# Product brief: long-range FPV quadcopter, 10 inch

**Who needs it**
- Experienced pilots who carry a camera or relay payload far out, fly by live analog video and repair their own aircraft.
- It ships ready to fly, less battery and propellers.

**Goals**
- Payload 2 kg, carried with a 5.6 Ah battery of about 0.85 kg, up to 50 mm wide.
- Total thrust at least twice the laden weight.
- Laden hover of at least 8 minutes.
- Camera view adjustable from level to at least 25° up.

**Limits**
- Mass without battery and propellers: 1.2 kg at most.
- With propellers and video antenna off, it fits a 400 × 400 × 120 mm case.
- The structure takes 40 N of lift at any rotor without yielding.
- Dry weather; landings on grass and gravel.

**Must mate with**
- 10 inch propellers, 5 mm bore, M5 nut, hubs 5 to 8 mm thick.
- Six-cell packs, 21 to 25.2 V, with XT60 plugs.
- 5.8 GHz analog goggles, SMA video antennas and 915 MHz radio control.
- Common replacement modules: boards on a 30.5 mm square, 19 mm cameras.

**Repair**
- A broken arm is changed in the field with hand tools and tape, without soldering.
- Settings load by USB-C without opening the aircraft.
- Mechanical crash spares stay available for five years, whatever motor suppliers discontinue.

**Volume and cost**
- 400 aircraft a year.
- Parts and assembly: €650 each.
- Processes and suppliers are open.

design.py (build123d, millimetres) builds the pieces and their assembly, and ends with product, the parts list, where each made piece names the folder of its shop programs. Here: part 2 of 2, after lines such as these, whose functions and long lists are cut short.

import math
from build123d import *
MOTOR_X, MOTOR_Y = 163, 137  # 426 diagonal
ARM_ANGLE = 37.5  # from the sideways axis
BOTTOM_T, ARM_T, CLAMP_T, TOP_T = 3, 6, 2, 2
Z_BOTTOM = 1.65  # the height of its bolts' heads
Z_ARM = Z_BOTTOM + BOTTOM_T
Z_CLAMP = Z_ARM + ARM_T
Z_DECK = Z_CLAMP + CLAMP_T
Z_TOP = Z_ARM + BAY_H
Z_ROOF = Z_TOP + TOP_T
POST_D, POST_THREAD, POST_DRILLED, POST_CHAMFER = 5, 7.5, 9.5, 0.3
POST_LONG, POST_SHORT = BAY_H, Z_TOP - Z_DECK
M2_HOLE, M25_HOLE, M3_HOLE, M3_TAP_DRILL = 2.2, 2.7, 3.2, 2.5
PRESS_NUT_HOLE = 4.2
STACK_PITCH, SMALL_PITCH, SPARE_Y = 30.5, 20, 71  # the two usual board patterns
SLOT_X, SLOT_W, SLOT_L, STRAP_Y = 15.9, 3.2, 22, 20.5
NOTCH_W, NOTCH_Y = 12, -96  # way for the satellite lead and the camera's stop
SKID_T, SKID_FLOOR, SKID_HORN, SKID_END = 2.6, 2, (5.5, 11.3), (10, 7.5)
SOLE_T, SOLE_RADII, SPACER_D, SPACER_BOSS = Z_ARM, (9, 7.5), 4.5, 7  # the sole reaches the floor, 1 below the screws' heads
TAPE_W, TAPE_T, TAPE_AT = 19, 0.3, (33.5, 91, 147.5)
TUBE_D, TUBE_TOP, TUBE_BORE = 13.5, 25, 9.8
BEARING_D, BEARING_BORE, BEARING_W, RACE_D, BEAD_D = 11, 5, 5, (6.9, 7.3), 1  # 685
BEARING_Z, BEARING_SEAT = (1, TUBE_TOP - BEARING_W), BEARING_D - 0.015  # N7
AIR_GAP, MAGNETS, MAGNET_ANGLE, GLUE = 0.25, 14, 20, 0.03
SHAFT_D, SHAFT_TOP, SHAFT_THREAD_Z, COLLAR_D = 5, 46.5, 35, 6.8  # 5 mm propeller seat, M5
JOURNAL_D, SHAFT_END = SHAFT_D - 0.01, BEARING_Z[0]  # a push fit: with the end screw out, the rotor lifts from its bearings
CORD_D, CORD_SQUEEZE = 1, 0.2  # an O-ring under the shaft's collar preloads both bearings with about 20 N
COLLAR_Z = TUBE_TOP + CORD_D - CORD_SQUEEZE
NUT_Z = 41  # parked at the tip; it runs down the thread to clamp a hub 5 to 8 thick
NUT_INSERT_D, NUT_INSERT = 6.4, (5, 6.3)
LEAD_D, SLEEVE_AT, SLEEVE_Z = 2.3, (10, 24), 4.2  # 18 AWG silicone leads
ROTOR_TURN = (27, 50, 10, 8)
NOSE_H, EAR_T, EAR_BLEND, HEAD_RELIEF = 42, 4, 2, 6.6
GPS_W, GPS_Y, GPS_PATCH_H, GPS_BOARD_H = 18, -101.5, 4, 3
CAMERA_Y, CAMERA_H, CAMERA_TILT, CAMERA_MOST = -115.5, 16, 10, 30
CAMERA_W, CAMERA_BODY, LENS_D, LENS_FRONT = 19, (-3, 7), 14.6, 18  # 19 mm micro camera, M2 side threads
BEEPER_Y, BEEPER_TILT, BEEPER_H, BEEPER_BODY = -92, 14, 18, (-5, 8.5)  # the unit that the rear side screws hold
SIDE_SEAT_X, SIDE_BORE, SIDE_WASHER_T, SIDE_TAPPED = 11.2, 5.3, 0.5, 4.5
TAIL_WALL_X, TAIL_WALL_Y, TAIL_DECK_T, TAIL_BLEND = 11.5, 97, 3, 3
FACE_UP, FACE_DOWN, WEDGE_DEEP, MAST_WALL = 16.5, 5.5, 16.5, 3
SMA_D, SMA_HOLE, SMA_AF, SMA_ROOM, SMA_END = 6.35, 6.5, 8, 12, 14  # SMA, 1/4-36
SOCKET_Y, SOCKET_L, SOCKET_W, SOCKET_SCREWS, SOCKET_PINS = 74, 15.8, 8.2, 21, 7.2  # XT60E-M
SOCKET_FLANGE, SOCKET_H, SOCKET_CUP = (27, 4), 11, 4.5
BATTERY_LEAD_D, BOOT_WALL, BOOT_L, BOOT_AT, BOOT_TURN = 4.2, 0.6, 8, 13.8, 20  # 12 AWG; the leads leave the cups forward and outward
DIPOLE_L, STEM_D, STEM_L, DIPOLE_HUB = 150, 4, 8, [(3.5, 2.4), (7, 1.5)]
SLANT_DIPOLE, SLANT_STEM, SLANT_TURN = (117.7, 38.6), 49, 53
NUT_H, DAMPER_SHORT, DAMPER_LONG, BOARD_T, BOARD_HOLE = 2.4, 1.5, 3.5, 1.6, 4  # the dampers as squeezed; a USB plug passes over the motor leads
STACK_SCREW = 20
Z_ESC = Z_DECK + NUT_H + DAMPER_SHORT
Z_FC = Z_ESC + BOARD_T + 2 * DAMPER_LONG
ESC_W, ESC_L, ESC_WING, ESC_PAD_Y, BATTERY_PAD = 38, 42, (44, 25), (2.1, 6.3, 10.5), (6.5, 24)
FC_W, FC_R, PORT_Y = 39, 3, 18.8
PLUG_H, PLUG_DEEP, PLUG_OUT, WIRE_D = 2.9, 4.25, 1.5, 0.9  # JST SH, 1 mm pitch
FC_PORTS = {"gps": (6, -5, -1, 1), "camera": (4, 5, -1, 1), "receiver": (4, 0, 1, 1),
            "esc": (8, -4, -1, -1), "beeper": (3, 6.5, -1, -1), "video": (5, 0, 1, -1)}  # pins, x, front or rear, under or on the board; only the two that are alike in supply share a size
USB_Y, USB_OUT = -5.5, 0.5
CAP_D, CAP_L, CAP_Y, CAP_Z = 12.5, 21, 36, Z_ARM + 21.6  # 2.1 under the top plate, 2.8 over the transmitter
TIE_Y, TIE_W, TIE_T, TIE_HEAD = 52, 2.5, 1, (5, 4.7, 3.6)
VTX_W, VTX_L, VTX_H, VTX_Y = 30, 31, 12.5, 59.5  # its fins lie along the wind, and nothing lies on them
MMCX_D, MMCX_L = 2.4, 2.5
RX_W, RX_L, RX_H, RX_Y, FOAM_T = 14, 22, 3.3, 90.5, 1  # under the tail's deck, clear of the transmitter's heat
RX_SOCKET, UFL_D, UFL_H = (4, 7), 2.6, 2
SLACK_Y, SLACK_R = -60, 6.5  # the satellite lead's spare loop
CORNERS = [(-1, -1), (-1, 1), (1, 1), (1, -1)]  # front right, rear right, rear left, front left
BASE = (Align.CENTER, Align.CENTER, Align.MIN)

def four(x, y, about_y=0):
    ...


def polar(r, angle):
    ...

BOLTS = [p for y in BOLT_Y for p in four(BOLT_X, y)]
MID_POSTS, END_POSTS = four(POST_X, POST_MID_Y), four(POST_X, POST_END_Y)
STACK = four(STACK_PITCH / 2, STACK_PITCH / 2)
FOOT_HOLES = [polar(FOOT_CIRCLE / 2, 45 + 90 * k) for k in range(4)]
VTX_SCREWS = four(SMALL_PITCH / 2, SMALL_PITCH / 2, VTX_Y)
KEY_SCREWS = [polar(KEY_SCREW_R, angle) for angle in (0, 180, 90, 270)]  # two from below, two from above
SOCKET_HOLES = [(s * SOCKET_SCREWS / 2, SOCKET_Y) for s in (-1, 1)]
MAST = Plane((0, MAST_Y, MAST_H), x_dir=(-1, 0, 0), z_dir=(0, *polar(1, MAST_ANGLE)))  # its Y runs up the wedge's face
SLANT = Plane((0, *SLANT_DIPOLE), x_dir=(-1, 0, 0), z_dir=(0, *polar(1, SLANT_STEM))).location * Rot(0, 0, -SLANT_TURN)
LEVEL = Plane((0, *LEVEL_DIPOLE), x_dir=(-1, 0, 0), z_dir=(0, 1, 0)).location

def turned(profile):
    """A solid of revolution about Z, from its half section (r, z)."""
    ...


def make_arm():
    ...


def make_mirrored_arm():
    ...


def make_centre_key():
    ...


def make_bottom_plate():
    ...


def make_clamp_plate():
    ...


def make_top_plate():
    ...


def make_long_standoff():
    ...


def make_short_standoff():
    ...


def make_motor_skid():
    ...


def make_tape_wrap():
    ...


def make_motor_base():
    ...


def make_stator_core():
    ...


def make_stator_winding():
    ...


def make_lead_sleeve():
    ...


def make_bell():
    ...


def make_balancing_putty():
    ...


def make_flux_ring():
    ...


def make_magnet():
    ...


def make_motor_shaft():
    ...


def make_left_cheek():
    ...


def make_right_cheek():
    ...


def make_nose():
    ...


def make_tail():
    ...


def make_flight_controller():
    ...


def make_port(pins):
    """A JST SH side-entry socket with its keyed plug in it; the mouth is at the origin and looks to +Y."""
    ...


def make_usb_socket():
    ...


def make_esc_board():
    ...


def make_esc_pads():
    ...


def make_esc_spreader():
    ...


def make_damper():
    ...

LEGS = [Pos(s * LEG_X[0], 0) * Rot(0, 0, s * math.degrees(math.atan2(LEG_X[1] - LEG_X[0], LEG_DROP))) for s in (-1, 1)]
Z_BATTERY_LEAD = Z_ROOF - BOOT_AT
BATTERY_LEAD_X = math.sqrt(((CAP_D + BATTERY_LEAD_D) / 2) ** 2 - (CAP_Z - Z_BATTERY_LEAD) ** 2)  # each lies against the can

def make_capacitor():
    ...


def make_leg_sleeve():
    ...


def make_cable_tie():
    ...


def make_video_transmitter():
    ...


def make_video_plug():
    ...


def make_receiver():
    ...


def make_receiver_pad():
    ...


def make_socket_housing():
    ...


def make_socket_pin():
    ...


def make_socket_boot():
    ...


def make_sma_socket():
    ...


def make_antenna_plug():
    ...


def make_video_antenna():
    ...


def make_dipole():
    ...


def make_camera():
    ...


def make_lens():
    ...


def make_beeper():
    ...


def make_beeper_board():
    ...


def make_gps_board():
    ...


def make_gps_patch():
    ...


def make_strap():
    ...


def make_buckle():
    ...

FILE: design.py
# ---- Standard parts

def make_screw(d, length, head):
    """head: ISO 4762 "cap", ISO 7045 "pan", ISO 7380 "button" or ISO 10642 "sunk"."""
    r, key = d / 2, 2 if d == 3 else 1.5
    rim, high = {"cap": (0.95 * d, d), "pan": (d, 0.8 * d), "button": (0.95 * d, 0.55 * d), "sunk": (1.12 * d, 0)}[head]
    with BuildPart() as screw:
        with BuildSketch(Plane.XZ):
            with BuildLine():
                shank = [(0, high), (0, -length), (0.76 * r, -length), (r, 0.24 * r - length)]
                if head in ("button", "pan"):
                    Polyline((0.45 * d, high), *shank, (r, 0), (rim, 0), (rim, high - 0.47 * d))
                    RadiusArc((rim, high - 0.47 * d), (0.45 * d, high), -1.1 * d)
                elif head == "cap":
                    Polyline(*shank, (r, 0), (rim, 0), (rim, 0.9 * d), (rim - 0.1 * d, d), close=True)
                else:
                    Polyline(*shank, (r, r - rim), (rim, 0), close=True)
            make_face()
        revolve(axis=Axis.Z)
        with BuildSketch(Plane.XY.offset(high)):
            if head == "pan":
                with PolarLocations(0, 2, 0, 180):
                    Rectangle(0.85 * d, 0.2 * d)
            else:
                RegularPolygon(key / 2, 6, major_radius=False)
        extrude(amount=-0.42 * d, mode=Mode.SUBTRACT)
    return screw.part


def make_nut(d, flats, high):
    corner = flats / math.sqrt(3)
    with BuildPart() as nut:
        with BuildSketch():
            RegularPolygon(flats / 2, 6, major_radius=False)
        extrude(amount=high)
        add(turned([(d / 2, 0), (flats / 2 - 0.05, 0), (corner + 0.05, 0.35), (corner + 0.05, high - 0.35), (flats / 2 - 0.05, high), (d / 2, high)]), mode=Mode.INTERSECT)
    return nut.part


def make_propeller_nut():
    with BuildPart() as nut:
        add(make_nut(SHAFT_D, 8, 4.9))
        add(turned([(2.5, 0), (5.8, 0), (5.8, 0.9), (3.7, 1.9), (3.7, 6.2), (3.2, 6.8), (2.9, 6.8), (2.9, NUT_INSERT[1]), (NUT_INSERT_D / 2, NUT_INSERT[1]),
                    (NUT_INSERT_D / 2, NUT_INSERT[0]), (2.5, NUT_INSERT[0])]))
    return nut.part


def make_preload_ring():
    with BuildPart() as ring:
        Torus((SHAFT_D + CORD_D) / 2, CORD_D / 2)
    return ring.part


def make_press_nut():
    shank = PRESS_NUT_HOLE / 2 + 0.04  # knurled, and cuts its own seat; drawn plain
    with BuildPart() as nut:
        add(turned([(1.5, -1.7), (shank - 0.2, -1.7), (shank, -1.5), (shank, 0), (2.8, 0), (2.8, 2), (2.5, 2.3), (1.5, 2.3)]))
    return nut.part


def make_ring(bore, outside, high):
    with BuildPart() as ring:
        Cylinder(outside / 2, high, align=BASE)
        Hole(bore / 2)
    return ring.part


def make_bearing_ring(inner):
    with BuildPart() as ring:  # the balls are drawn as one bead on the inner ring, the shields as part of the outer
        add(make_ring(BEARING_BORE, RACE_D[0], BEARING_W) if inner else make_ring(RACE_D[1], BEARING_D, BEARING_W))
        with Locations((0, 0, BEARING_W / 2)):
            Torus(RACE_D[0] / 2, BEAD_D / 2 + (0 if inner else 0.04), mode=Mode.ADD if inner else Mode.SUBTRACT)
    return ring.part


# ---- Places

MOTORS = [Location((sx * MOTOR_X, sy * MOTOR_Y, Z_CLAMP), (0, 0, math.degrees(math.atan2(sy * polar(1, ARM_ANGLE)[1], sx * polar(1, ARM_ANGLE)[0])))) for sx, sy in CORNERS]
ROTORS = [Location(m.position, (0, 0, turn)) for m, turn in zip(MOTORS, ROTOR_TURN)]
UNDER = Rot(180, 0, 0)
ARMS = [m * Pos(0, 0, -ARM_T) for m in MOTORS]
ARM_NAMES = ["Arm-1", "Mirrored arm-1", "Arm-2", "Mirrored arm-2"]
BAY = Pos(0, 0, Z_ARM)
CAMERA_Z = Z_ARM + CAMERA_H
AERIAL_PLACE, DIPOLES = BAY * MAST.location, [BAY * LEVEL, BAY * SLANT]
CAMERA = Pos(0, CAMERA_Y, CAMERA_Z) * Rot(90 - CAMERA_TILT, 0, 0)
BEEPER = Pos(0, BEEPER_Y, CAMERA_Z) * Rot(90 - BEEPER_TILT, 0, 0)
SIDE_SEATS = [Pos(s * SIDE_SEAT_X, y, CAMERA_Z) * Rot(0, s * 90, 0) for y in (CAMERA_Y, BEEPER_Y) for s in (-1, 1)]
Z_GPS, Z_RX, Z_VTX_PLUG = Z_ARM + NOSE_H - GPS_PATCH_H - GPS_BOARD_H, Z_TOP - TAIL_DECK_T - FOAM_T - RX_H, Z_ARM + 6
CAPACITOR = Pos(0, CAP_Y, CAP_Z) * Rot(90, 0, 0) * Rot(0, 180, 0)
VIDEO_SOCKET = Pos(0, VTX_Y + VTX_L / 2, Z_VTX_PLUG) * Rot(-90, 0, 0)
PINS = {s: Pos(s * SOCKET_PINS / 2, SOCKET_Y, Z_ROOF) * Rot(0, 0, s * BOOT_TURN) for s in (-1, 1)}


def port_place(name):
    _, x, end, side = FC_PORTS[name]
    return Plane((x, end * PORT_Y, Z_FC + BOARD_T * (side > 0)), x_dir=(end * side, 0, 0), z_dir=(0, 0, side)).location


def at(places, z, turn=Rot(0, 0, 0)):
    return [Pos(x, y, z) * turn for x, y in places]


def lead(d, colour, *stations):
    """A cable through stations (place, heading), which are on the frame unless a body is named first."""
    return {"d": d, "finish": f"{colour} plastic", "through": [[*(s[:-2] or ["frame"]), list(s[-2]), list(s[-1])] for s in stations]}


def ribbon(port, colours, *stations):
    """Signal wires side by side, from a port of the flight controller; the first colour is its pin 1."""
    pins, _, end, side = FC_PORTS[port]
    shifts = [end * side * ((pins - 1) / 2 - k) for k in range(pins)]
    return [lead(WIRE_D, colour, *[(*s[:-2], (s[-2][0] + shift, *s[-2][1:]), s[-1]) for s in (from_port(port), *stations)]) for shift, colour in zip(shifts, colours)]


def from_port(name):
    return tuple((port_place(name) * Pos(0, PLUG_OUT, PLUG_H / 2)).position), (0, FC_PORTS[name][2], 0)


def motor_lead(corner, k):
    """Phase k of a motor: from its pad, round the inside of the standoff, and along the arm under the tape."""
    (sx, sy), across, along, z = corner, (k - 1) * LEAD_D, polar(1, ARM_ANGLE), Z_CLAMP + LEAD_D / 2 + 0.05
    on_top = lambda u: ((MOTOR_X - u * along[0] - across * along[1], MOTOR_Y - u * along[1] + across * along[0], z), (*along, 0))
    high = Z_DECK + 8 + across
    way = [((ESC_WING[0] / 2 - 0.2, ESC_PAD_Y[2 - k], Z_ESC + BOARD_T + 0.5), (0.3 + 0.35 * k, 1, 0)), ((22.4 + 2.2 * k, 15.5 - k, Z_DECK + 6), (0, 1, 0)),
           ((15.6 + k, 25.5, high), (-1, 1.2, 0)), ((10.6, 35, high), (0, 1, 0)), ((19.5 + k, 43 + 1.3 * k, high - 1.5), (1, 0, -0.3)),
           ((30, 41 + 1.9 * k, Z_DECK + 2.3 + 0.5 * k), (1, -0.2, -0.45)), on_top(TAPE_AT[2] + TAPE_W / 2 - 3), on_top(TAPE_AT[1]), on_top(SLEEVE_AT[1])]
    return lead(LEAD_D, "black", *[((sx * p[0], sy * p[1], p[2]), (sx * d[0], sy * d[1], d[2])) for p, d in way])


def battery_lead(side, colour):
    return lead(BATTERY_LEAD_D, colour, ((side * BATTERY_PAD[0], BATTERY_PAD[1], Z_ESC + BOARD_T + 1.2), (0, 1, 0.4)),
                *[((side * BATTERY_LEAD_X, y, Z_BATTERY_LEAD), AFT) for y in (CAP_Y + 5, CAP_Y + CAP_L)],
                *[end_of(PINS[side], 0, -back, -BOOT_AT, AFT) for back in (BOOT_L, 2.2)])


def satellite_wire(pin, colour):
    """Lies in a loop under the top plate, so that its plug reaches the module while the nose is off."""
    (x, y, z), _ = from_port("gps")
    shift = pin - (FC_PORTS["gps"][0] - 1) / 2
    loop = [((u - SLACK_R - 1, SLACK_Y + v, Z_LOOM - 1.2 + 0.3 * k), (*polar(1, -90 * k - 90), 0)) for k in range(5) for u, v in [polar(SLACK_R + shift, -90 * k)]]
    return lead(WIRE_D, colour, ((x + shift, y, z), AHEAD), ((x + 2 + shift, -42, Z_LOOM - 1.2), AHEAD), *loop, ((shift, NOTCH_Y - 1, Z_LOOM), AHEAD), ((shift, GPS_Y, Z_GPS), UP))


def dipole_lead(side, *stations):
    """From its U.FL plug forward, and round in a spare loop."""
    x, y, z = side * RX_SOCKET[0], RX_Y + RX_SOCKET[1] - UFL_D / 2, Z_RX - UFL_H / 2
    return lead(1.1, "black", ((x, y, z), AHEAD), ((x + side, y - 5.5, z - 5.2), (0, 0, -1)), ((x + side, y, z - 10.4), AFT), *stations)


def end_of(place, x, y, z, heading):
    return tuple((place * Pos(x, y, z)).position), tuple((place * Pos(*heading)).position - place.position)


AFT, AHEAD, UP, Z_LOOM = (0, 1, 0), (0, -1, 0), (0, 0, 1), Z_TOP - 1
# Battery, 6 cells, 21 to 25.2 V: XT60, two 12 AWG leads, speed controller and its 1000 uF capacitor. The laden hover takes 30 A; socket and leads bear 60 A,
#   and 180 A for seconds, to which the flight controller limits the four motors together. As on all such aircraft there is no fuse, and the pack has no cut-out.
#   Each motor, 33 A lasting and 58 A peak: a 65 A channel, three 18 AWG leads. The controller brakes it and reads its idle phase; it has no brake or encoder.
#   Flight controller, 0.7 A: the eight-wire harness, with four motor commands, current signal and telemetry.
# 9 V, 1 A, from a converter on the flight controller, behind a surge diode: video transmitter (supply, video, a ground for each, control), its pigtail to the SMA socket.
#   It sends at low power until the motors are armed, as it needs their wind.
# 5 V, 0.8 A, from a second converter: camera (supply, ground, video, menu), receiver (supply, ground, two serial lines; two coaxial leads to the dipoles),
#   satellite module with compass (supply, ground, serial, I2C), beeper (supply, ground, signal).
# 3.3 V, 0.35 A, from the 5 V by a third converter: processor, barometer, overlay and log memory. The gyro has a regulator of its own.
# Stop: the radio's arming switch and the link-loss routine stop the motors; pulling the battery plug isolates all.
CABLES = [
    *[motor_lead(corner, k) for corner in CORNERS for k in range(3)],
    battery_lead(-1, "red"), battery_lead(1, "black"),
    *ribbon("esc", ["red", "black", "white", "white", "white", "white", "yellow", "green"],
            ((FC_PORTS["esc"][1], -25, (Z_FC + Z_ESC - PLUG_H) / 2), (0, 0, -1)), ((FC_PORTS["esc"][1], -PORT_Y - PLUG_OUT, Z_ESC - PLUG_H / 2), AFT)),
    *[satellite_wire(pin, colour) for pin, colour in enumerate(["red", "black", "yellow", "white", "green", "blue"])],
    *ribbon("camera", ["red", "black", "yellow", "white"], ((4, -42, Z_LOOM - 1), AHEAD), ((4, -72, Z_LOOM - 1), AHEAD), ((0, -92, Z_LOOM - 1), AHEAD),
            ((0, -101.5, CAMERA_Z + 4), (0, -0.2, -1)), ("camera", *end_of(CAMERA, 0, -3, -CAMERA_BODY[1], UP))),
    *ribbon("beeper", ["red", "black", "yellow"], ((5.5, -46, Z_LOOM - 2.5), AHEAD), ((5.5, -66, Z_LOOM - 2.5), AHEAD), end_of(BEEPER, 5.5, 7, -BEEPER_BODY[1] - BOARD_T, UP)),
    *ribbon("video", ["red", "black", "yellow", "black", "green"], ((0, 34, Z_ARM + 10), AFT), ((0, VTX_Y - VTX_L / 2, Z_ARM + 7.5), (0, 1, -0.5))),
    *ribbon("receiver", ["red", "black", "yellow", "white"], *[((0, y, Z_ARM + VTX_H + 1), AFT) for y in (CAP_Y, SOCKET_Y + 2)], ((0, RX_Y - RX_L / 2 + 3, Z_RX), UP)),
    lead(1.8, "#8a6a4a", ((0, VTX_Y + VTX_L / 2 + 7, Z_VTX_PLUG), AFT), ((0, 92, Z_ARM + 3.5), AFT), end_of(AERIAL_PLACE, 0, 0, -22, UP), end_of(AERIAL_PLACE, 0, 0, -11, UP)),
    dipole_lead(-1, end_of(DIPOLES[0], 0, 0, -STEM_L, UP)),
    dipole_lead(1, end_of(DIPOLES[1], 0, 0, -22, UP), end_of(DIPOLES[1], 0, 0, -STEM_L, UP)),
]


def copies(name, count, group=0):
    return [f"{name}-{group * count + k + 1}" for k in range(count)]


def thread(d, pitch, start, end, male=False):
    return {"male": male, "d": d, "pitch": pitch, "from": list(start), "to": list(end)}


def made(folder, material, finish, **more):
    return {"folder": folder, "material": material, "finish": finish, **more}


def bought(name, material, finish, grams, **more):
    return {"bought": name, "material": material, "finish": finish, "grams": grams, **more}


def put(names, way=None, travel=30, **more):
    return {"put": [names] if isinstance(names, str) else names, **({"from": list(way), "travel": travel} if way else {}), **more}


def motor_steps(k):
    one, down = lambda name: f"{name}-{k + 1}", (0, 0, -1)
    outer, inner = copies("Bearing outer ring", 2, k), copies("Bearing inner ring", 2, k)
    return [{"group": f"rotor {k + 1}", "steps": [
                put(one("Bell")), put(one("Motor shaft"), down), put(one("Flux ring"), down), put(copies("Magnet", MAGNETS, k), down),
                put(one("Balancing putty"), path=[[*polar(-2, ROTOR_TURN[k]), 0], [0, 0, -30]]),  # once the glue has cured, the rotor is spun and balanced to G6.3, 0.2 g mm
                put(one("Preload ring"), down)]},
            {"group": f"motor {k + 1}", "steps": [
                put(one("Motor base")), put([outer[0], inner[0]], down, 10), put([outer[1], inner[1]], UP, 10),
                put([one("Stator core"), one("Stator winding"), one("Lead sleeve")], UP), put(f"@rotor {k + 1}", UP),
                put(one("End washer"), down, 10), put(one("End screw"), down, 10), put([one("Propeller nut"), one("Nut insert")], UP, 10)]},
            put(f"@motor {k + 1}", UP), put(one("Motor skid"), down, 10), put(copies("Skid sleeve", 4, k), down, 10), put(copies("Motor screw", 4, k), down, 15)]


def arm_steps(k):
    """The arm slides along its length between the two plates, against the key, and is bolted."""
    return [put(ARM_NAMES[k], (MOTORS[k] * Pos(1, 0)).position - MOTORS[k].position, 55), put(copies("Arm bolt", 8)[k::4], (0, 0, -1), 20)]


if __name__ == "__main__":
    arm, skid, tape, base, core, winding, sleeve = make_arm(), make_motor_skid(), make_tape_wrap(), make_motor_base(), make_stator_core(), make_stator_winding(), make_lead_sleeve()
    bell, ring, magnet, shaft, propeller_nut = make_bell(), make_flux_ring(), make_magnet(), make_motor_shaft(), make_propeller_nut()
    outer, inner, washer = make_bearing_ring(False), make_bearing_ring(True), make_ring(3.2, 7, 0.5)
    long_post, short_post, press_nut, nut, damper = make_long_standoff(), make_short_standoff(), make_press_nut(), make_nut(3, 5.5, NUT_H), make_damper()
    pan_screw, side_screw, side_washer = make_screw(2, 6, "pan"), make_screw(2, 6, "cap"), make_ring(M2_HOLE, 5, SIDE_WASHER_T)
    button = {length: make_screw(3, length, "button") for length in (5, 8, 12, 14, STACK_SCREW)}
    sunk, socket_screw, socket_pin = make_screw(3, 8, "sunk"), make_screw(2.5, 6, "button"), make_socket_pin()
    small_port, dipole, strap, buckle = make_port(4), make_dipole(), make_strap(), make_buckle()
    mirrored_arm, spacer, boot, leg_sleeve = make_mirrored_arm(), make_ring(M3_HOLE, SPACER_D, SKID_FLOOR), make_socket_boot(), make_leg_sleeve()
    putty, preload_ring, nut_insert = make_balancing_putty(), make_preload_ring(), make_ring(SHAFT_D, NUT_INSERT_D, NUT_INSERT[1] - NUT_INSERT[0])
    assembly = Compound(children=[
        Pos(0, 0, Z_BOTTOM) * make_bottom_plate(),  # Bottom plate-1
        Pos(0, 0, Z_ARM) * make_centre_key(),  # Centre key-1
        *[p * button[8] for p in at(KEY_SCREWS[:2], Z_BOTTOM, UNDER) + at(KEY_SCREWS[2:], Z_DECK)],  # Key screw
        *[p * arm for p in ARMS[::2]],  # Arm
        *[p * mirrored_arm for p in ARMS[1::2]],  # Mirrored arm
        Pos(0, 0, Z_CLAMP) * make_clamp_plate(),  # Clamp plate-1
        *[p * press_nut for p in at(BOLTS, Z_DECK)],  # Press nut
        *[p * button[14] for p in at(BOLTS, Z_BOTTOM, UNDER)],  # Arm bolt
        *[p * short_post for p in at(MID_POSTS, Z_DECK)],  # Short standoff
        *[p * long_post for p in at(END_POSTS, Z_ARM)],  # Long standoff
        *[p * button[8] for p in at(MID_POSTS, Z_CLAMP, UNDER) + at(END_POSTS[1:3], Z_ROOF) + at(END_POSTS, Z_BOTTOM, UNDER)],  # Standoff screw
        Pos(0, 0, Z_TOP) * make_top_plate(),  # Top plate-1
        *[p * sunk for p in at(MID_POSTS, Z_ROOF)],  # Countersunk screw
        *[p * button[12] for p in at(END_POSTS[::3], Z_ROOF + EAR_T)],  # Nose screw
        *[p * skid for p in ARMS],  # Motor skid
        *[a * p * spacer for a in ARMS for p in at(FOOT_HOLES, -SKID_FLOOR)],  # Skid sleeve
        *[m * p * button[12] for m in MOTORS for p in at(FOOT_HOLES, -ARM_T - SKID_FLOOR, UNDER)],  # Motor screw
        *[m * Pos(-u, 0, -ARM_T) * tape for m in MOTORS for u in TAPE_AT],  # Tape wrap
        *[m * base for m in MOTORS],  # Motor base
        *[m * core for m in MOTORS],  # Stator core
        *[m * winding for m in MOTORS],  # Stator winding
        *[m * sleeve for m in MOTORS],  # Lead sleeve
        *[m * Pos(0, 0, z) * outer for m in MOTORS for z in BEARING_Z],  # Bearing outer ring
        *[m * Pos(0, 0, z) * inner for m in ROTORS for z in BEARING_Z],  # Bearing inner ring
        *[m * shaft for m in ROTORS],  # Motor shaft
        *[m * bell for m in ROTORS],  # Bell
        *[m * ring for m in ROTORS],  # Flux ring
        *[m * Rot(0, 0, k * 360 / MAGNETS) * magnet for m in ROTORS for k in range(MAGNETS)],  # Magnet
        *[m * putty for m in ROTORS],  # Balancing putty
        *[m * Pos(0, 0, (TUBE_TOP + COLLAR_Z) / 2) * preload_ring for m in ROTORS],  # Preload ring
        *[m * Pos(0, 0, SHAFT_END - 0.5) * washer for m in ROTORS],  # End washer
        *[m * Pos(0, 0, SHAFT_END - 0.5) * UNDER * button[5] for m in ROTORS],  # End screw
        *[m * Pos(0, 0, NUT_Z) * propeller_nut for m in ROTORS],  # Propeller nut
        *[m * Pos(0, 0, NUT_Z + NUT_INSERT[0]) * nut_insert for m in ROTORS],  # Nut insert
        *[p * button[STACK_SCREW] for p in at(STACK, Z_CLAMP, UNDER)],  # Stack screw
        *[p * nut for p in at(STACK, Z_DECK)],  # Stack nut
        *[p * damper for p in at(STACK, Z_ESC) + at(STACK, Z_FC + BOARD_T, UNDER)],  # Damper
        *[p * nut for p in at(STACK, Z_FC + BOARD_T + DAMPER_SHORT)],  # Nylon nut
        Pos(0, 0, Z_ESC) * make_esc_board(),  # Speed controller-1
        Pos(0, 0, Z_ESC) * make_esc_pads(),  # Speed controller pads-1
        Pos(0, 0, Z_ESC) * make_esc_spreader(),  # Heat spreader-1
        CAPACITOR * make_capacitor(),  # Capacitor-1
        *[CAPACITOR * p * leg_sleeve for p in LEGS],  # Leg sleeve
        Pos(0, TIE_Y, CAP_Z) * make_cable_tie(),  # Cable tie-1
        Pos(0, 0, Z_FC) * make_flight_controller(),  # Flight controller-1
        port_place("gps") * make_port(FC_PORTS["gps"][0]),  # Satellite port-1
        port_place("esc") * make_port(FC_PORTS["esc"][0]),  # Harness port-1
        *[port_place(name) * small_port for name in ("camera", "receiver")],  # Signal port
        port_place("beeper") * make_port(FC_PORTS["beeper"][0]),  # Beeper port-1
        port_place("video") * make_port(FC_PORTS["video"][0]),  # Video port-1
        Plane((FC_W / 2 + USB_OUT, USB_Y, Z_FC), x_dir=(0, 1, 0), z_dir=(0, 0, -1)).location * make_usb_socket(),  # USB socket-1
        Pos(0, VTX_Y, Z_ARM) * make_video_transmitter(),  # Video transmitter-1
        VIDEO_SOCKET * make_ring(MMCX_D, 4, MMCX_L),  # Video socket-1
        VIDEO_SOCKET * make_video_plug(),  # Video plug-1
        *[p * pan_screw for p in at(VTX_SCREWS, Z_BOTTOM, UNDER)],  # Transmitter screw
        Pos(0, RX_Y, Z_RX) * make_receiver(),  # Receiver-1
        Pos(0, RX_Y, Z_RX + RX_H) * make_receiver_pad(),  # Receiver pad-1
        BAY * make_left_cheek(),  # Left cheek-1
        BAY * make_right_cheek(),  # Right cheek-1

        BAY * make_nose(),  # Nose-1
        CAMERA * make_camera(),  # Camera-1
        CAMERA * make_lens(),  # Lens-1
        BEEPER * make_beeper(),  # Beeper-1
        BEEPER * make_beeper_board(),  # Beeper board-1
        *[p * side_washer for p in SIDE_SEATS],  # Wave washer
        *[p * Pos(0, 0, SIDE_WASHER_T) * side_screw for p in SIDE_SEATS],  # Side screw
        Pos(0, GPS_Y, Z_GPS) * make_gps_board(),  # Satellite module-1
        Pos(0, GPS_Y, Z_GPS) * make_gps_patch(),  # Satellite patch-1
        BAY * make_tail(),  # Tail-1
        Pos(0, SOCKET_Y, Z_ROOF) * make_socket_housing(),  # Battery socket-1
        *[p * socket_pin for p in PINS.values()],  # Socket pin
        *[p * boot for p in PINS.values()],  # Socket boot
        *[p * socket_screw for p in at(SOCKET_HOLES, Z_ROOF)],  # Socket screw
        AERIAL_PLACE * make_sma_socket(),  # Antenna socket-1
        AERIAL_PLACE * make_nut(SMA_D, SMA_AF, 1.7),  # Antenna nut-1
        AERIAL_PLACE * make_antenna_plug(),  # Antenna plug-1
        AERIAL_PLACE * make_video_antenna(),  # Video antenna-1
        *[p * dipole for p in DIPOLES],  # Dipole
        *[Pos(0, s * STRAP_Y, Z_TOP) * strap for s in (-1, 1)],  # Strap
        *[Pos(0, s * STRAP_Y, Z_TOP) * buckle for s in (-1, 1)],  # Buckle
    ])
    PLATE, PRINTED = ("aluminium 7075-T6", "black anodised"), ("PA12", "#1e1e20 plastic")
    STATOR, ESC = "wound stator 3115, 12 teeth, 900 KV, 25.2 V 58 A, with 18 AWG leads", "four-channel brushless speed controller 65 A, 6 cells"
    CAM, GPS, BEEP = "analog FPV micro camera 19 mm, 5 V 0.6 W", "satellite receiver with compass 18 x 18, 5 V 0.2 W", "lost-model beeper 5 V 0.3 W"
    XT60, AERIAL, STRAP = "XT60E-M panel socket 60 A", "5.8 GHz video antenna with SMA plug, 170 long", "hook and loop battery strap 330 x 20 with steel buckle"
    VTX, LOCK_NUT = "analog video transmitter 5.8 GHz 2.5 W, 9 V 1 A, in a finned case, with MMCX socket", "flanged nylon-insert lock nut M5, DIN 6926"
    SIDE_THREADS = [thread(2, 0.4, (s * CAMERA_W / 2, 0, 0), (s * (CAMERA_W / 2 - SIDE_TAPPED), 0, 0)) for s in (-1, 1)]
    post_threads = lambda length: [thread(3, 0.5, (0, 0, 0), (0, 0, POST_THREAD)), thread(3, 0.5, (0, 0, length), (0, 0, length - POST_THREAD))]
    ROTOR_NAMES, DOWN = ["front right", "rear right", "rear left", "front left"], (0, 0, -1)
    product = {
        "name": "Long-range FPV quadcopter, 10 inch",
        "yearly": 400,
        "pieces": {
            "Bottom plate": made("bottom_plate", *PLATE), "Clamp plate": made("clamp_plate", *PLATE), "Top plate": made("top_plate", *PLATE),
            "Arm": made("arm", *PLATE), "Mirrored arm": made("mirrored_arm", *PLATE), "Centre key": made("centre_key", *PLATE),
            "Long standoff": made("long_standoff", "aluminium 6061-T6", "black anodised", threads=post_threads(POST_LONG)),
            "Short standoff": made("short_standoff", "aluminium 6061-T6", "black anodised", threads=post_threads(POST_SHORT)),
            "Left cheek": made("left_cheek", *PRINTED), "Right cheek": made("right_cheek", *PRINTED),
            "Nose": made("nose", *PRINTED), "Tail": made("tail", *PRINTED), "Motor skid": made("motor_skid", *PRINTED),
            "Motor base": made("motor_base", "aluminium 7075-T6", "black anodised"),
            "Bell": made("bell", "aluminium 7075-T6", "black anodised"),
            "Flux ring": made("flux_ring", "structural steel S355", "#26262a paint"),
            "Motor shaft": made("motor_shaft", "stainless steel 420", "stainless steel"),
            "Flight controller": made("flight_controller", "FR4", "black plastic"),
            "Stator core": bought(STATOR, "silicon steel", "#3f8a4a paint", 33),
            "Stator winding": bought(STATOR, "copper", "copper", 21),
            "Lead sleeve": bought(STATOR, "polyolefin", "black plastic", 0.5),
            "Magnet": bought("arc magnet N52H 15 x 5.7 x 1.2, nickel plated", "neodymium", "nickel", 0.8),
            "Bearing outer ring": {"bought": "BEARING 685"}, "Bearing inner ring": {"bought": "BEARING 685"},
            "End washer": {"bought": "ISO7089 M3"}, "End screw": {"bought": "ISO7380 M3x5"},
            "Preload ring": {"bought": f"ORING {SHAFT_D}x{CORD_D}"}, "Balancing putty": bought("two-part balancing putty", "epoxy", "#2f86c4 plastic", 0.01),
            "Propeller nut": bought(LOCK_NUT, "steel", "zinc steel", 2.2, threads=[thread(5, 0.8, (0, 0, 0), (0, 0, NUT_INSERT[0]))]),
            "Nut insert": bought(LOCK_NUT, "PA6", "white plastic", 0.02, threads=[thread(5, 0.8, (0, 0, 0), (0, 0, NUT_INSERT[1] - NUT_INSERT[0]))]),
            "Press nut": bought("knurled press nut M3, hardened, hole 4.2", "stainless steel", "stainless steel", 0.4, threads=[thread(3, 0.5, (0, 0, -1.7), (0, 0, 2.3))]),
            "Skid sleeve": bought("steel spacer sleeve 3.2 x 4.5 x 2", "steel", "blackened steel", 0.12),
            "Arm bolt": {"bought": "ISO7380 M3x14", "finish": "stainless steel"}, "Motor screw": {"bought": "ISO7380 M3x12", "finish": "blackened steel"},
            "Standoff screw": {"bought": "ISO7380 M3x8", "finish": "blackened steel"}, "Key screw": {"bought": "ISO7380 M3x8", "finish": "blackened steel"},
            "Nose screw": {"bought": "ISO7380 M3x12", "finish": "blackened steel"}, "Countersunk screw": {"bought": "ISO10642 M3x8", "finish": "blackened steel"},
            "Stack screw": {"bought": f"ISO7380 M3x{STACK_SCREW}", "finish": "stainless steel"}, "Stack nut": {"bought": "ISO4032 M3"},
            "Nylon nut": bought("nylon hexagon nut M3", "PA6", "black plastic", 0.05, threads=[thread(3, 0.5, (0, 0, 0), (0, 0, NUT_H))]),
            "Side screw": {"bought": "ISO4762 M2x6", "finish": "blackened steel"}, "Wave washer": {"bought": "DIN137 M2", "finish": "blackened steel"},
            "Transmitter screw": {"bought": "ISO7045 M2x6", "finish": "blackened steel"},
            "Socket screw": {"bought": "ISO7380 M2.5x6", "finish": "stainless steel"},
            "Damper": bought("silicone damping grommet M3 for a 4 mm board hole", "silicone", "#2f86c4 rubber", 0.15),
            "Speed controller": bought(ESC, "FR4", "black plastic", 12.5), "Speed controller pads": bought(ESC, "solder", "tin", 2),
            "Heat spreader": bought(ESC, "aluminium", "black anodised", 1.2),
            "Capacitor": bought("electrolytic capacitor 1000 uF 35 V, low ESR, 12.5 x 21", "aluminium", "black plastic", 4),
            "Leg sleeve": bought("heat-shrink sleeve 2.4, adhesive lined", "polyolefin", "black plastic", 0.02, flexible=True),
            "Cable tie": bought("cable tie 2.5 x 100, nylon, 80 N", "pa66", "black plastic", 0.3, flexible=True),
            "Satellite port": bought("JST SH connector, 6 pins, 1 A, socket with plug", "PA6", "white plastic", 0.2),  # socket and plug are drawn as one
            "Harness port": bought("JST SH connector, 8 pins, 1 A, socket with plug", "PA6", "white plastic", 0.25),
            "Signal port": bought("JST SH connector, 4 pins, 1 A, socket with plug", "PA6", "white plastic", 0.15),
            "Beeper port": bought("JST SH connector, 3 pins, 1 A, socket with plug", "PA6", "white plastic", 0.12),
            "Video port": bought("JST SH connector, 5 pins, 1 A, socket with plug", "PA6", "white plastic", 0.18),
            "USB socket": bought("USB-C socket, 16 pins", "stainless steel", "nickel", 0.6),
            "Video transmitter": bought(VTX, "aluminium", "black anodised", 22, threads=[thread(2, 0.4, (x, y, 0), (x, y, 4.5)) for x, y in four(SMALL_PITCH / 2, SMALL_PITCH / 2)]),
            "Video socket": bought(VTX, "brass", "gold", 0.2), "Video plug": bought("MMCX plug on the pigtail", "brass", "gold", 0.3),
            "Receiver": bought("ELRS diversity receiver 915 MHz, 5 V 0.7 W, in heat-shrink", "FR4", "black plastic", 2.5),
            "Receiver pad": bought("double-sided foam tape, 1 thick", "foam", "black plastic", 0.05),
            "Camera": bought(CAM, "ABS", "black plastic", 7, threads=SIDE_THREADS), "Lens": bought(CAM, "glass", "#30202a plastic", 0.3),
            "Beeper": bought(BEEP, "ABS", "black plastic", 3.5, threads=SIDE_THREADS), "Beeper board": bought(BEEP, "FR4", "#1f6b4a plastic", 1.2),
            "Satellite module": bought(GPS, "FR4", "#b5562d plastic", 2), "Satellite patch": bought(GPS, "ceramic", "#484445 plastic", 6),
            "Battery socket": bought(XT60, "PA6", "#f2b705 plastic", 2, threads=[thread(2.5, 0.45, (s * SOCKET_SCREWS / 2, 0, -TOP_T), (s * SOCKET_SCREWS / 2, 0, -TOP_T - SOCKET_FLANGE[1])) for s in (-1, 1)]),
            "Socket pin": bought(XT60, "brass", "gold", 1.2),
            "Socket boot": bought("right-angle heat-shrink boot, adhesive lined", "polyolefin", "black plastic", 0.2, flexible=True),
            "Antenna socket": bought("SMA bulkhead socket on a pigtail", "brass", "gold", 3, threads=[thread(SMA_D, 0.706, (0, 0, -MAST_WALL), (0, 0, 8), True)]),
            "Antenna nut": bought("SMA panel nut 1/4-36", "brass", "gold", 0.3, threads=[thread(SMA_D, 0.706, (0, 0, 0), (0, 0, 1.7))]),
            "Antenna plug": bought(AERIAL, "brass", "gold", 3, threads=[thread(SMA_D, 0.706, (0, 0, 4), (0, 0, 8))]),
            "Video antenna": bought(AERIAL, "PC", "black plastic", 10),
            "Dipole": bought("T dipole antenna 915 MHz, 150 across, in a soft jacket", "TPE", "black plastic", 2),
            "Strap": bought(STRAP, "fabric", "#232325 rubber", 8), "Buckle": bought(STRAP, "steel", "chrome", 1.5),
            "Tape wrap": bought("vinyl electrical tape 19 mm", "PVC", "#18181a plastic", 0.3, flexible=True),
        },
        "bodies": {
            "frame": [],
            **{f"{name} rotor": [f"{piece}-{k + 1}" for piece in ("Bell", "Flux ring", "Motor shaft", "Balancing putty", "Preload ring", "End washer", "End screw", "Propeller nut", "Nut insert")]
               + copies("Magnet", MAGNETS, k) + copies("Bearing inner ring", 2, k) for k, name in enumerate(ROTOR_NAMES)},
            "camera": ["Camera-1", "Lens-1", *copies("Side screw", 2), *copies("Wave washer", 2)],
        },
        "joins": [
            *[[nut, "Clamp plate-1", "press"] for nut in copies("Press nut", 8)],
            *[[bolt, nut, "glue"] for bolt, nut in zip(copies("Arm bolt", 8), copies("Press nut", 8))],
            *[[name, f"Motor base-{k + 1}", "glue"] for k in range(4) for name in copies("Motor screw", 4, k)],
            *[[screw, shaft, "glue"] for screw, shaft in zip(copies("End screw", 4), copies("Motor shaft", 4))],
            *[join for k in range(4) for join in (
                [f"Motor shaft-{k + 1}", f"Bell-{k + 1}", "press"], [f"Bell-{k + 1}", f"Flux ring-{k + 1}", "press"], [f"Stator core-{k + 1}", f"Motor base-{k + 1}", "glue"],
                *[[name, f"{seat}-{k + 1}", "glue"] for name in copies("Magnet", MAGNETS, k) for seat in ("Flux ring", "Bell")], [f"Balancing putty-{k + 1}", f"Bell-{k + 1}", "glue"],
                *[[name, f"Motor base-{k + 1}", "press"] for name in copies("Bearing outer ring", 2, k)],
                *[[name, ARM_NAMES[k], "glue"] for name in copies("Tape wrap", 3, k)])],
            *[[name, "Flight controller-1", "solder"] for name in ("Satellite port-1", "Harness port-1", "Beeper port-1", "Video port-1", "USB socket-1", *copies("Signal port", 2))],
            *[[name, "Speed controller pads-1", "solder"] for name in ("Speed controller-1", "Capacitor-1")], ["Heat spreader-1", "Speed controller-1", "glue"],
            ["Receiver pad-1", "Tail-1", "glue"], ["Receiver-1", "Receiver pad-1", "glue"],
            ["Satellite module-1", "Nose-1", "glue"],  # double-sided tape, which peels off for service
            *[[name, "Capacitor-1", "glue"] for name in copies("Leg sleeve", 2)], ["Cable tie-1", "Capacitor-1", "tie"],
            *[[boot, pin, "glue"] for boot, pin in zip(copies("Socket boot", 2), copies("Socket pin", 2))], ["Video plug-1", "Video socket-1", "press"],
            *[[name, "Tail-1", "snap"] for name in copies("Dipole", 2)],
        ],
        "joints": [
            *[{"name": name, "type": "hinge", "on": "frame", "moves": f"{name} rotor", "at": list(m.position), "axis": list(UP)} for name, m in zip(ROTOR_NAMES, MOTORS)],
            {"name": "camera tilt", "type": "hinge", "on": "frame", "moves": "camera", "at": [0, CAMERA_Y, CAMERA_Z], "axis": [-1, 0, 0],
             "range": [-CAMERA_TILT, CAMERA_MOST - CAMERA_TILT], "holds_by": ["Wave washer-1", "Right cheek-1"]},  # set with both side screws slackened
        ],
        "stops": [{"joint": "camera tilt", "at": end - CAMERA_TILT, "between": ["Camera-1", "Nose-1"]} for end in (0, CAMERA_MOST)],
        # 0.0106 N m/A at 33 and 58 A; 14,000 rpm under a 10 x 5 propeller
        "drives": [{"joint": name, "by": [f"Stator core-{k + 1}", f"Flux ring-{k + 1}"], "rated": 0.35, "peak": 0.6, "speed": 84000} for k, name in enumerate(ROTOR_NAMES)],
        "tools": [{"on": "Top plate-1", "at": [0, 0, Z_ROOF], "payload_kg": 2}],
        "carries": [{"on": ["Top plate-1"], "newtons": 28}],  # payload and a 5.6 Ah battery
        "balances": True,
        "cables": CABLES,
        "order": [
            put("Bottom plate-1"), put("Centre key-1", UP, 10), put(copies("Key screw", 2), DOWN, 15),
            {"group": "clamp", "steps": [put("Clamp plate-1"), put(copies("Press nut", 8), UP, 10), put(copies("Stack screw", 4), DOWN), put(copies("Stack nut", 4), UP),
                                         put(copies("Short standoff", 4), UP), put(copies("Standoff screw", 4), DOWN, 15)]},
            put("@clamp", UP), put(copies("Key screw", 2, 1), UP, 15),  # half a turn slack until the arms are in
            *[step for k in range(4) for step in arm_steps(k)],
            put(copies("Long standoff", 4), UP, 10), put(copies("Standoff screw", 10)[6:], DOWN, 15),  # held by the knurl; the upper screws go in dry, so they always come out first
            put(["Video transmitter-1", "Video socket-1"], UP), put(copies("Transmitter screw", 4), DOWN, 10),
            *[step for k in range(4) for step in motor_steps(k)],
            {"group": "capacitor", "steps": [put("Capacitor-1"), put(copies("Leg sleeve", 2), in_place="threaded")]},
            {"group": "speed controller", "steps": [put(["Speed controller-1", "Speed controller pads-1", "Heat spreader-1"]), put(copies("Damper", 4), UP, 10), put("@capacitor", UP)]},
            put("@speed controller", UP), put(copies("Tape wrap", 12), in_place="wound"),  # once the motor leads are soldered on
            # The tail is wired on the bench: each dipole's lead goes through its bore, and is plugged on the receiver from below
            {"group": "tail", "steps": [put("Tail-1"), put("Antenna socket-1", -MAST.z_dir, 35), put("Antenna nut-1", MAST.z_dir, 12), put("Dipole-1", AFT, 12),
                                        put("Dipole-2", (0, *polar(1, SLANT_STEM)), 15), put("Receiver pad-1", DOWN), put("Receiver-1", DOWN)]},
            put("@tail", UP, 40), put("Video plug-1", path=[[0, 4, 0], [40, 0, 0]]),
            # The battery leads are soldered into the socket's cups on the bench, and to the speed controller while its pads lie open
            {"group": "battery socket", "steps": [put(["Battery socket-1", *copies("Socket pin", 2)]), put(copies("Socket boot", 2), DOWN, 10)]},
            put("@battery socket", UP), put("Cable tie-1", in_place="tied"),
            {"group": "flight controller", "steps": [put("Flight controller-1"), put(["Satellite port-1", *copies("Signal port", 2)], UP, 10),
                                                     put(["Harness port-1", "Beeper port-1", "Video port-1", "USB socket-1"], DOWN, 10), put(copies("Damper", 4, 1), DOWN, 10)]},
            put("@flight controller", UP), put(copies("Nylon nut", 4), UP, 10),
            {"group": "cheeks", "steps": [put(["Camera-1", "Lens-1"]), put("Right cheek-1", (-1, 0, 0), 15), put(["Beeper-1", "Beeper board-1"], (1, 0, 0), 15), put("Left cheek-1", (1, 0, 0), 15),
                                          *[put(copies(name, 4)[k::2], (2 * k - 1, 0, 0), 15) for k in (0, 1) for name in ("Wave washer", "Side screw")]]},
            put("@cheeks", UP, 40),
            # Every lead is plugged into the flight controller before the bare top plate closes the bay, from ahead, under the slanting dipole
            put("Top plate-1", path=[[0, 0, 11], [0, -20, 0], [0, 0, 60]]),
            put(copies("Countersunk screw", 4) + copies("Standoff screw", 2, 2) + copies("Socket screw", 2), UP, 15),
            {"group": "nose", "steps": [put("Nose-1"), put(["Satellite module-1", "Satellite patch-1"], UP, 15)]},
            put("@nose", UP), put(copies("Nose screw", 2), UP, 20), put(["Antenna plug-1", "Video antenna-1"], MAST.z_dir, 10),
            put(copies("Buckle", 2), (-1, 0, 0), 20), put(copies("Strap", 2), in_place="threaded"),  # each buckle comes sewn to its strap
        ],
        "show": [{"move": {"camera tilt": CAMERA_MOST - CAMERA_TILT}, "seconds": 0.8}, {"move": {"camera tilt": 0}, "seconds": 0.6},
                 *[{"move": {name: 360 * (-1) ** k}, "seconds": 0.5} for k, name in enumerate(ROTOR_NAMES)],
                 {"move": {name: 2520 * (-1) ** k for k, name in enumerate(ROTOR_NAMES)}, "seconds": 3, "steady": True}],
        "spec": {"grams": 880, "volts": 22.2,
                 "loads": [{"on": name, "newtons": 40, "way": list(UP)} for name in copies("Bell", 4)]},  # full thrust
    }
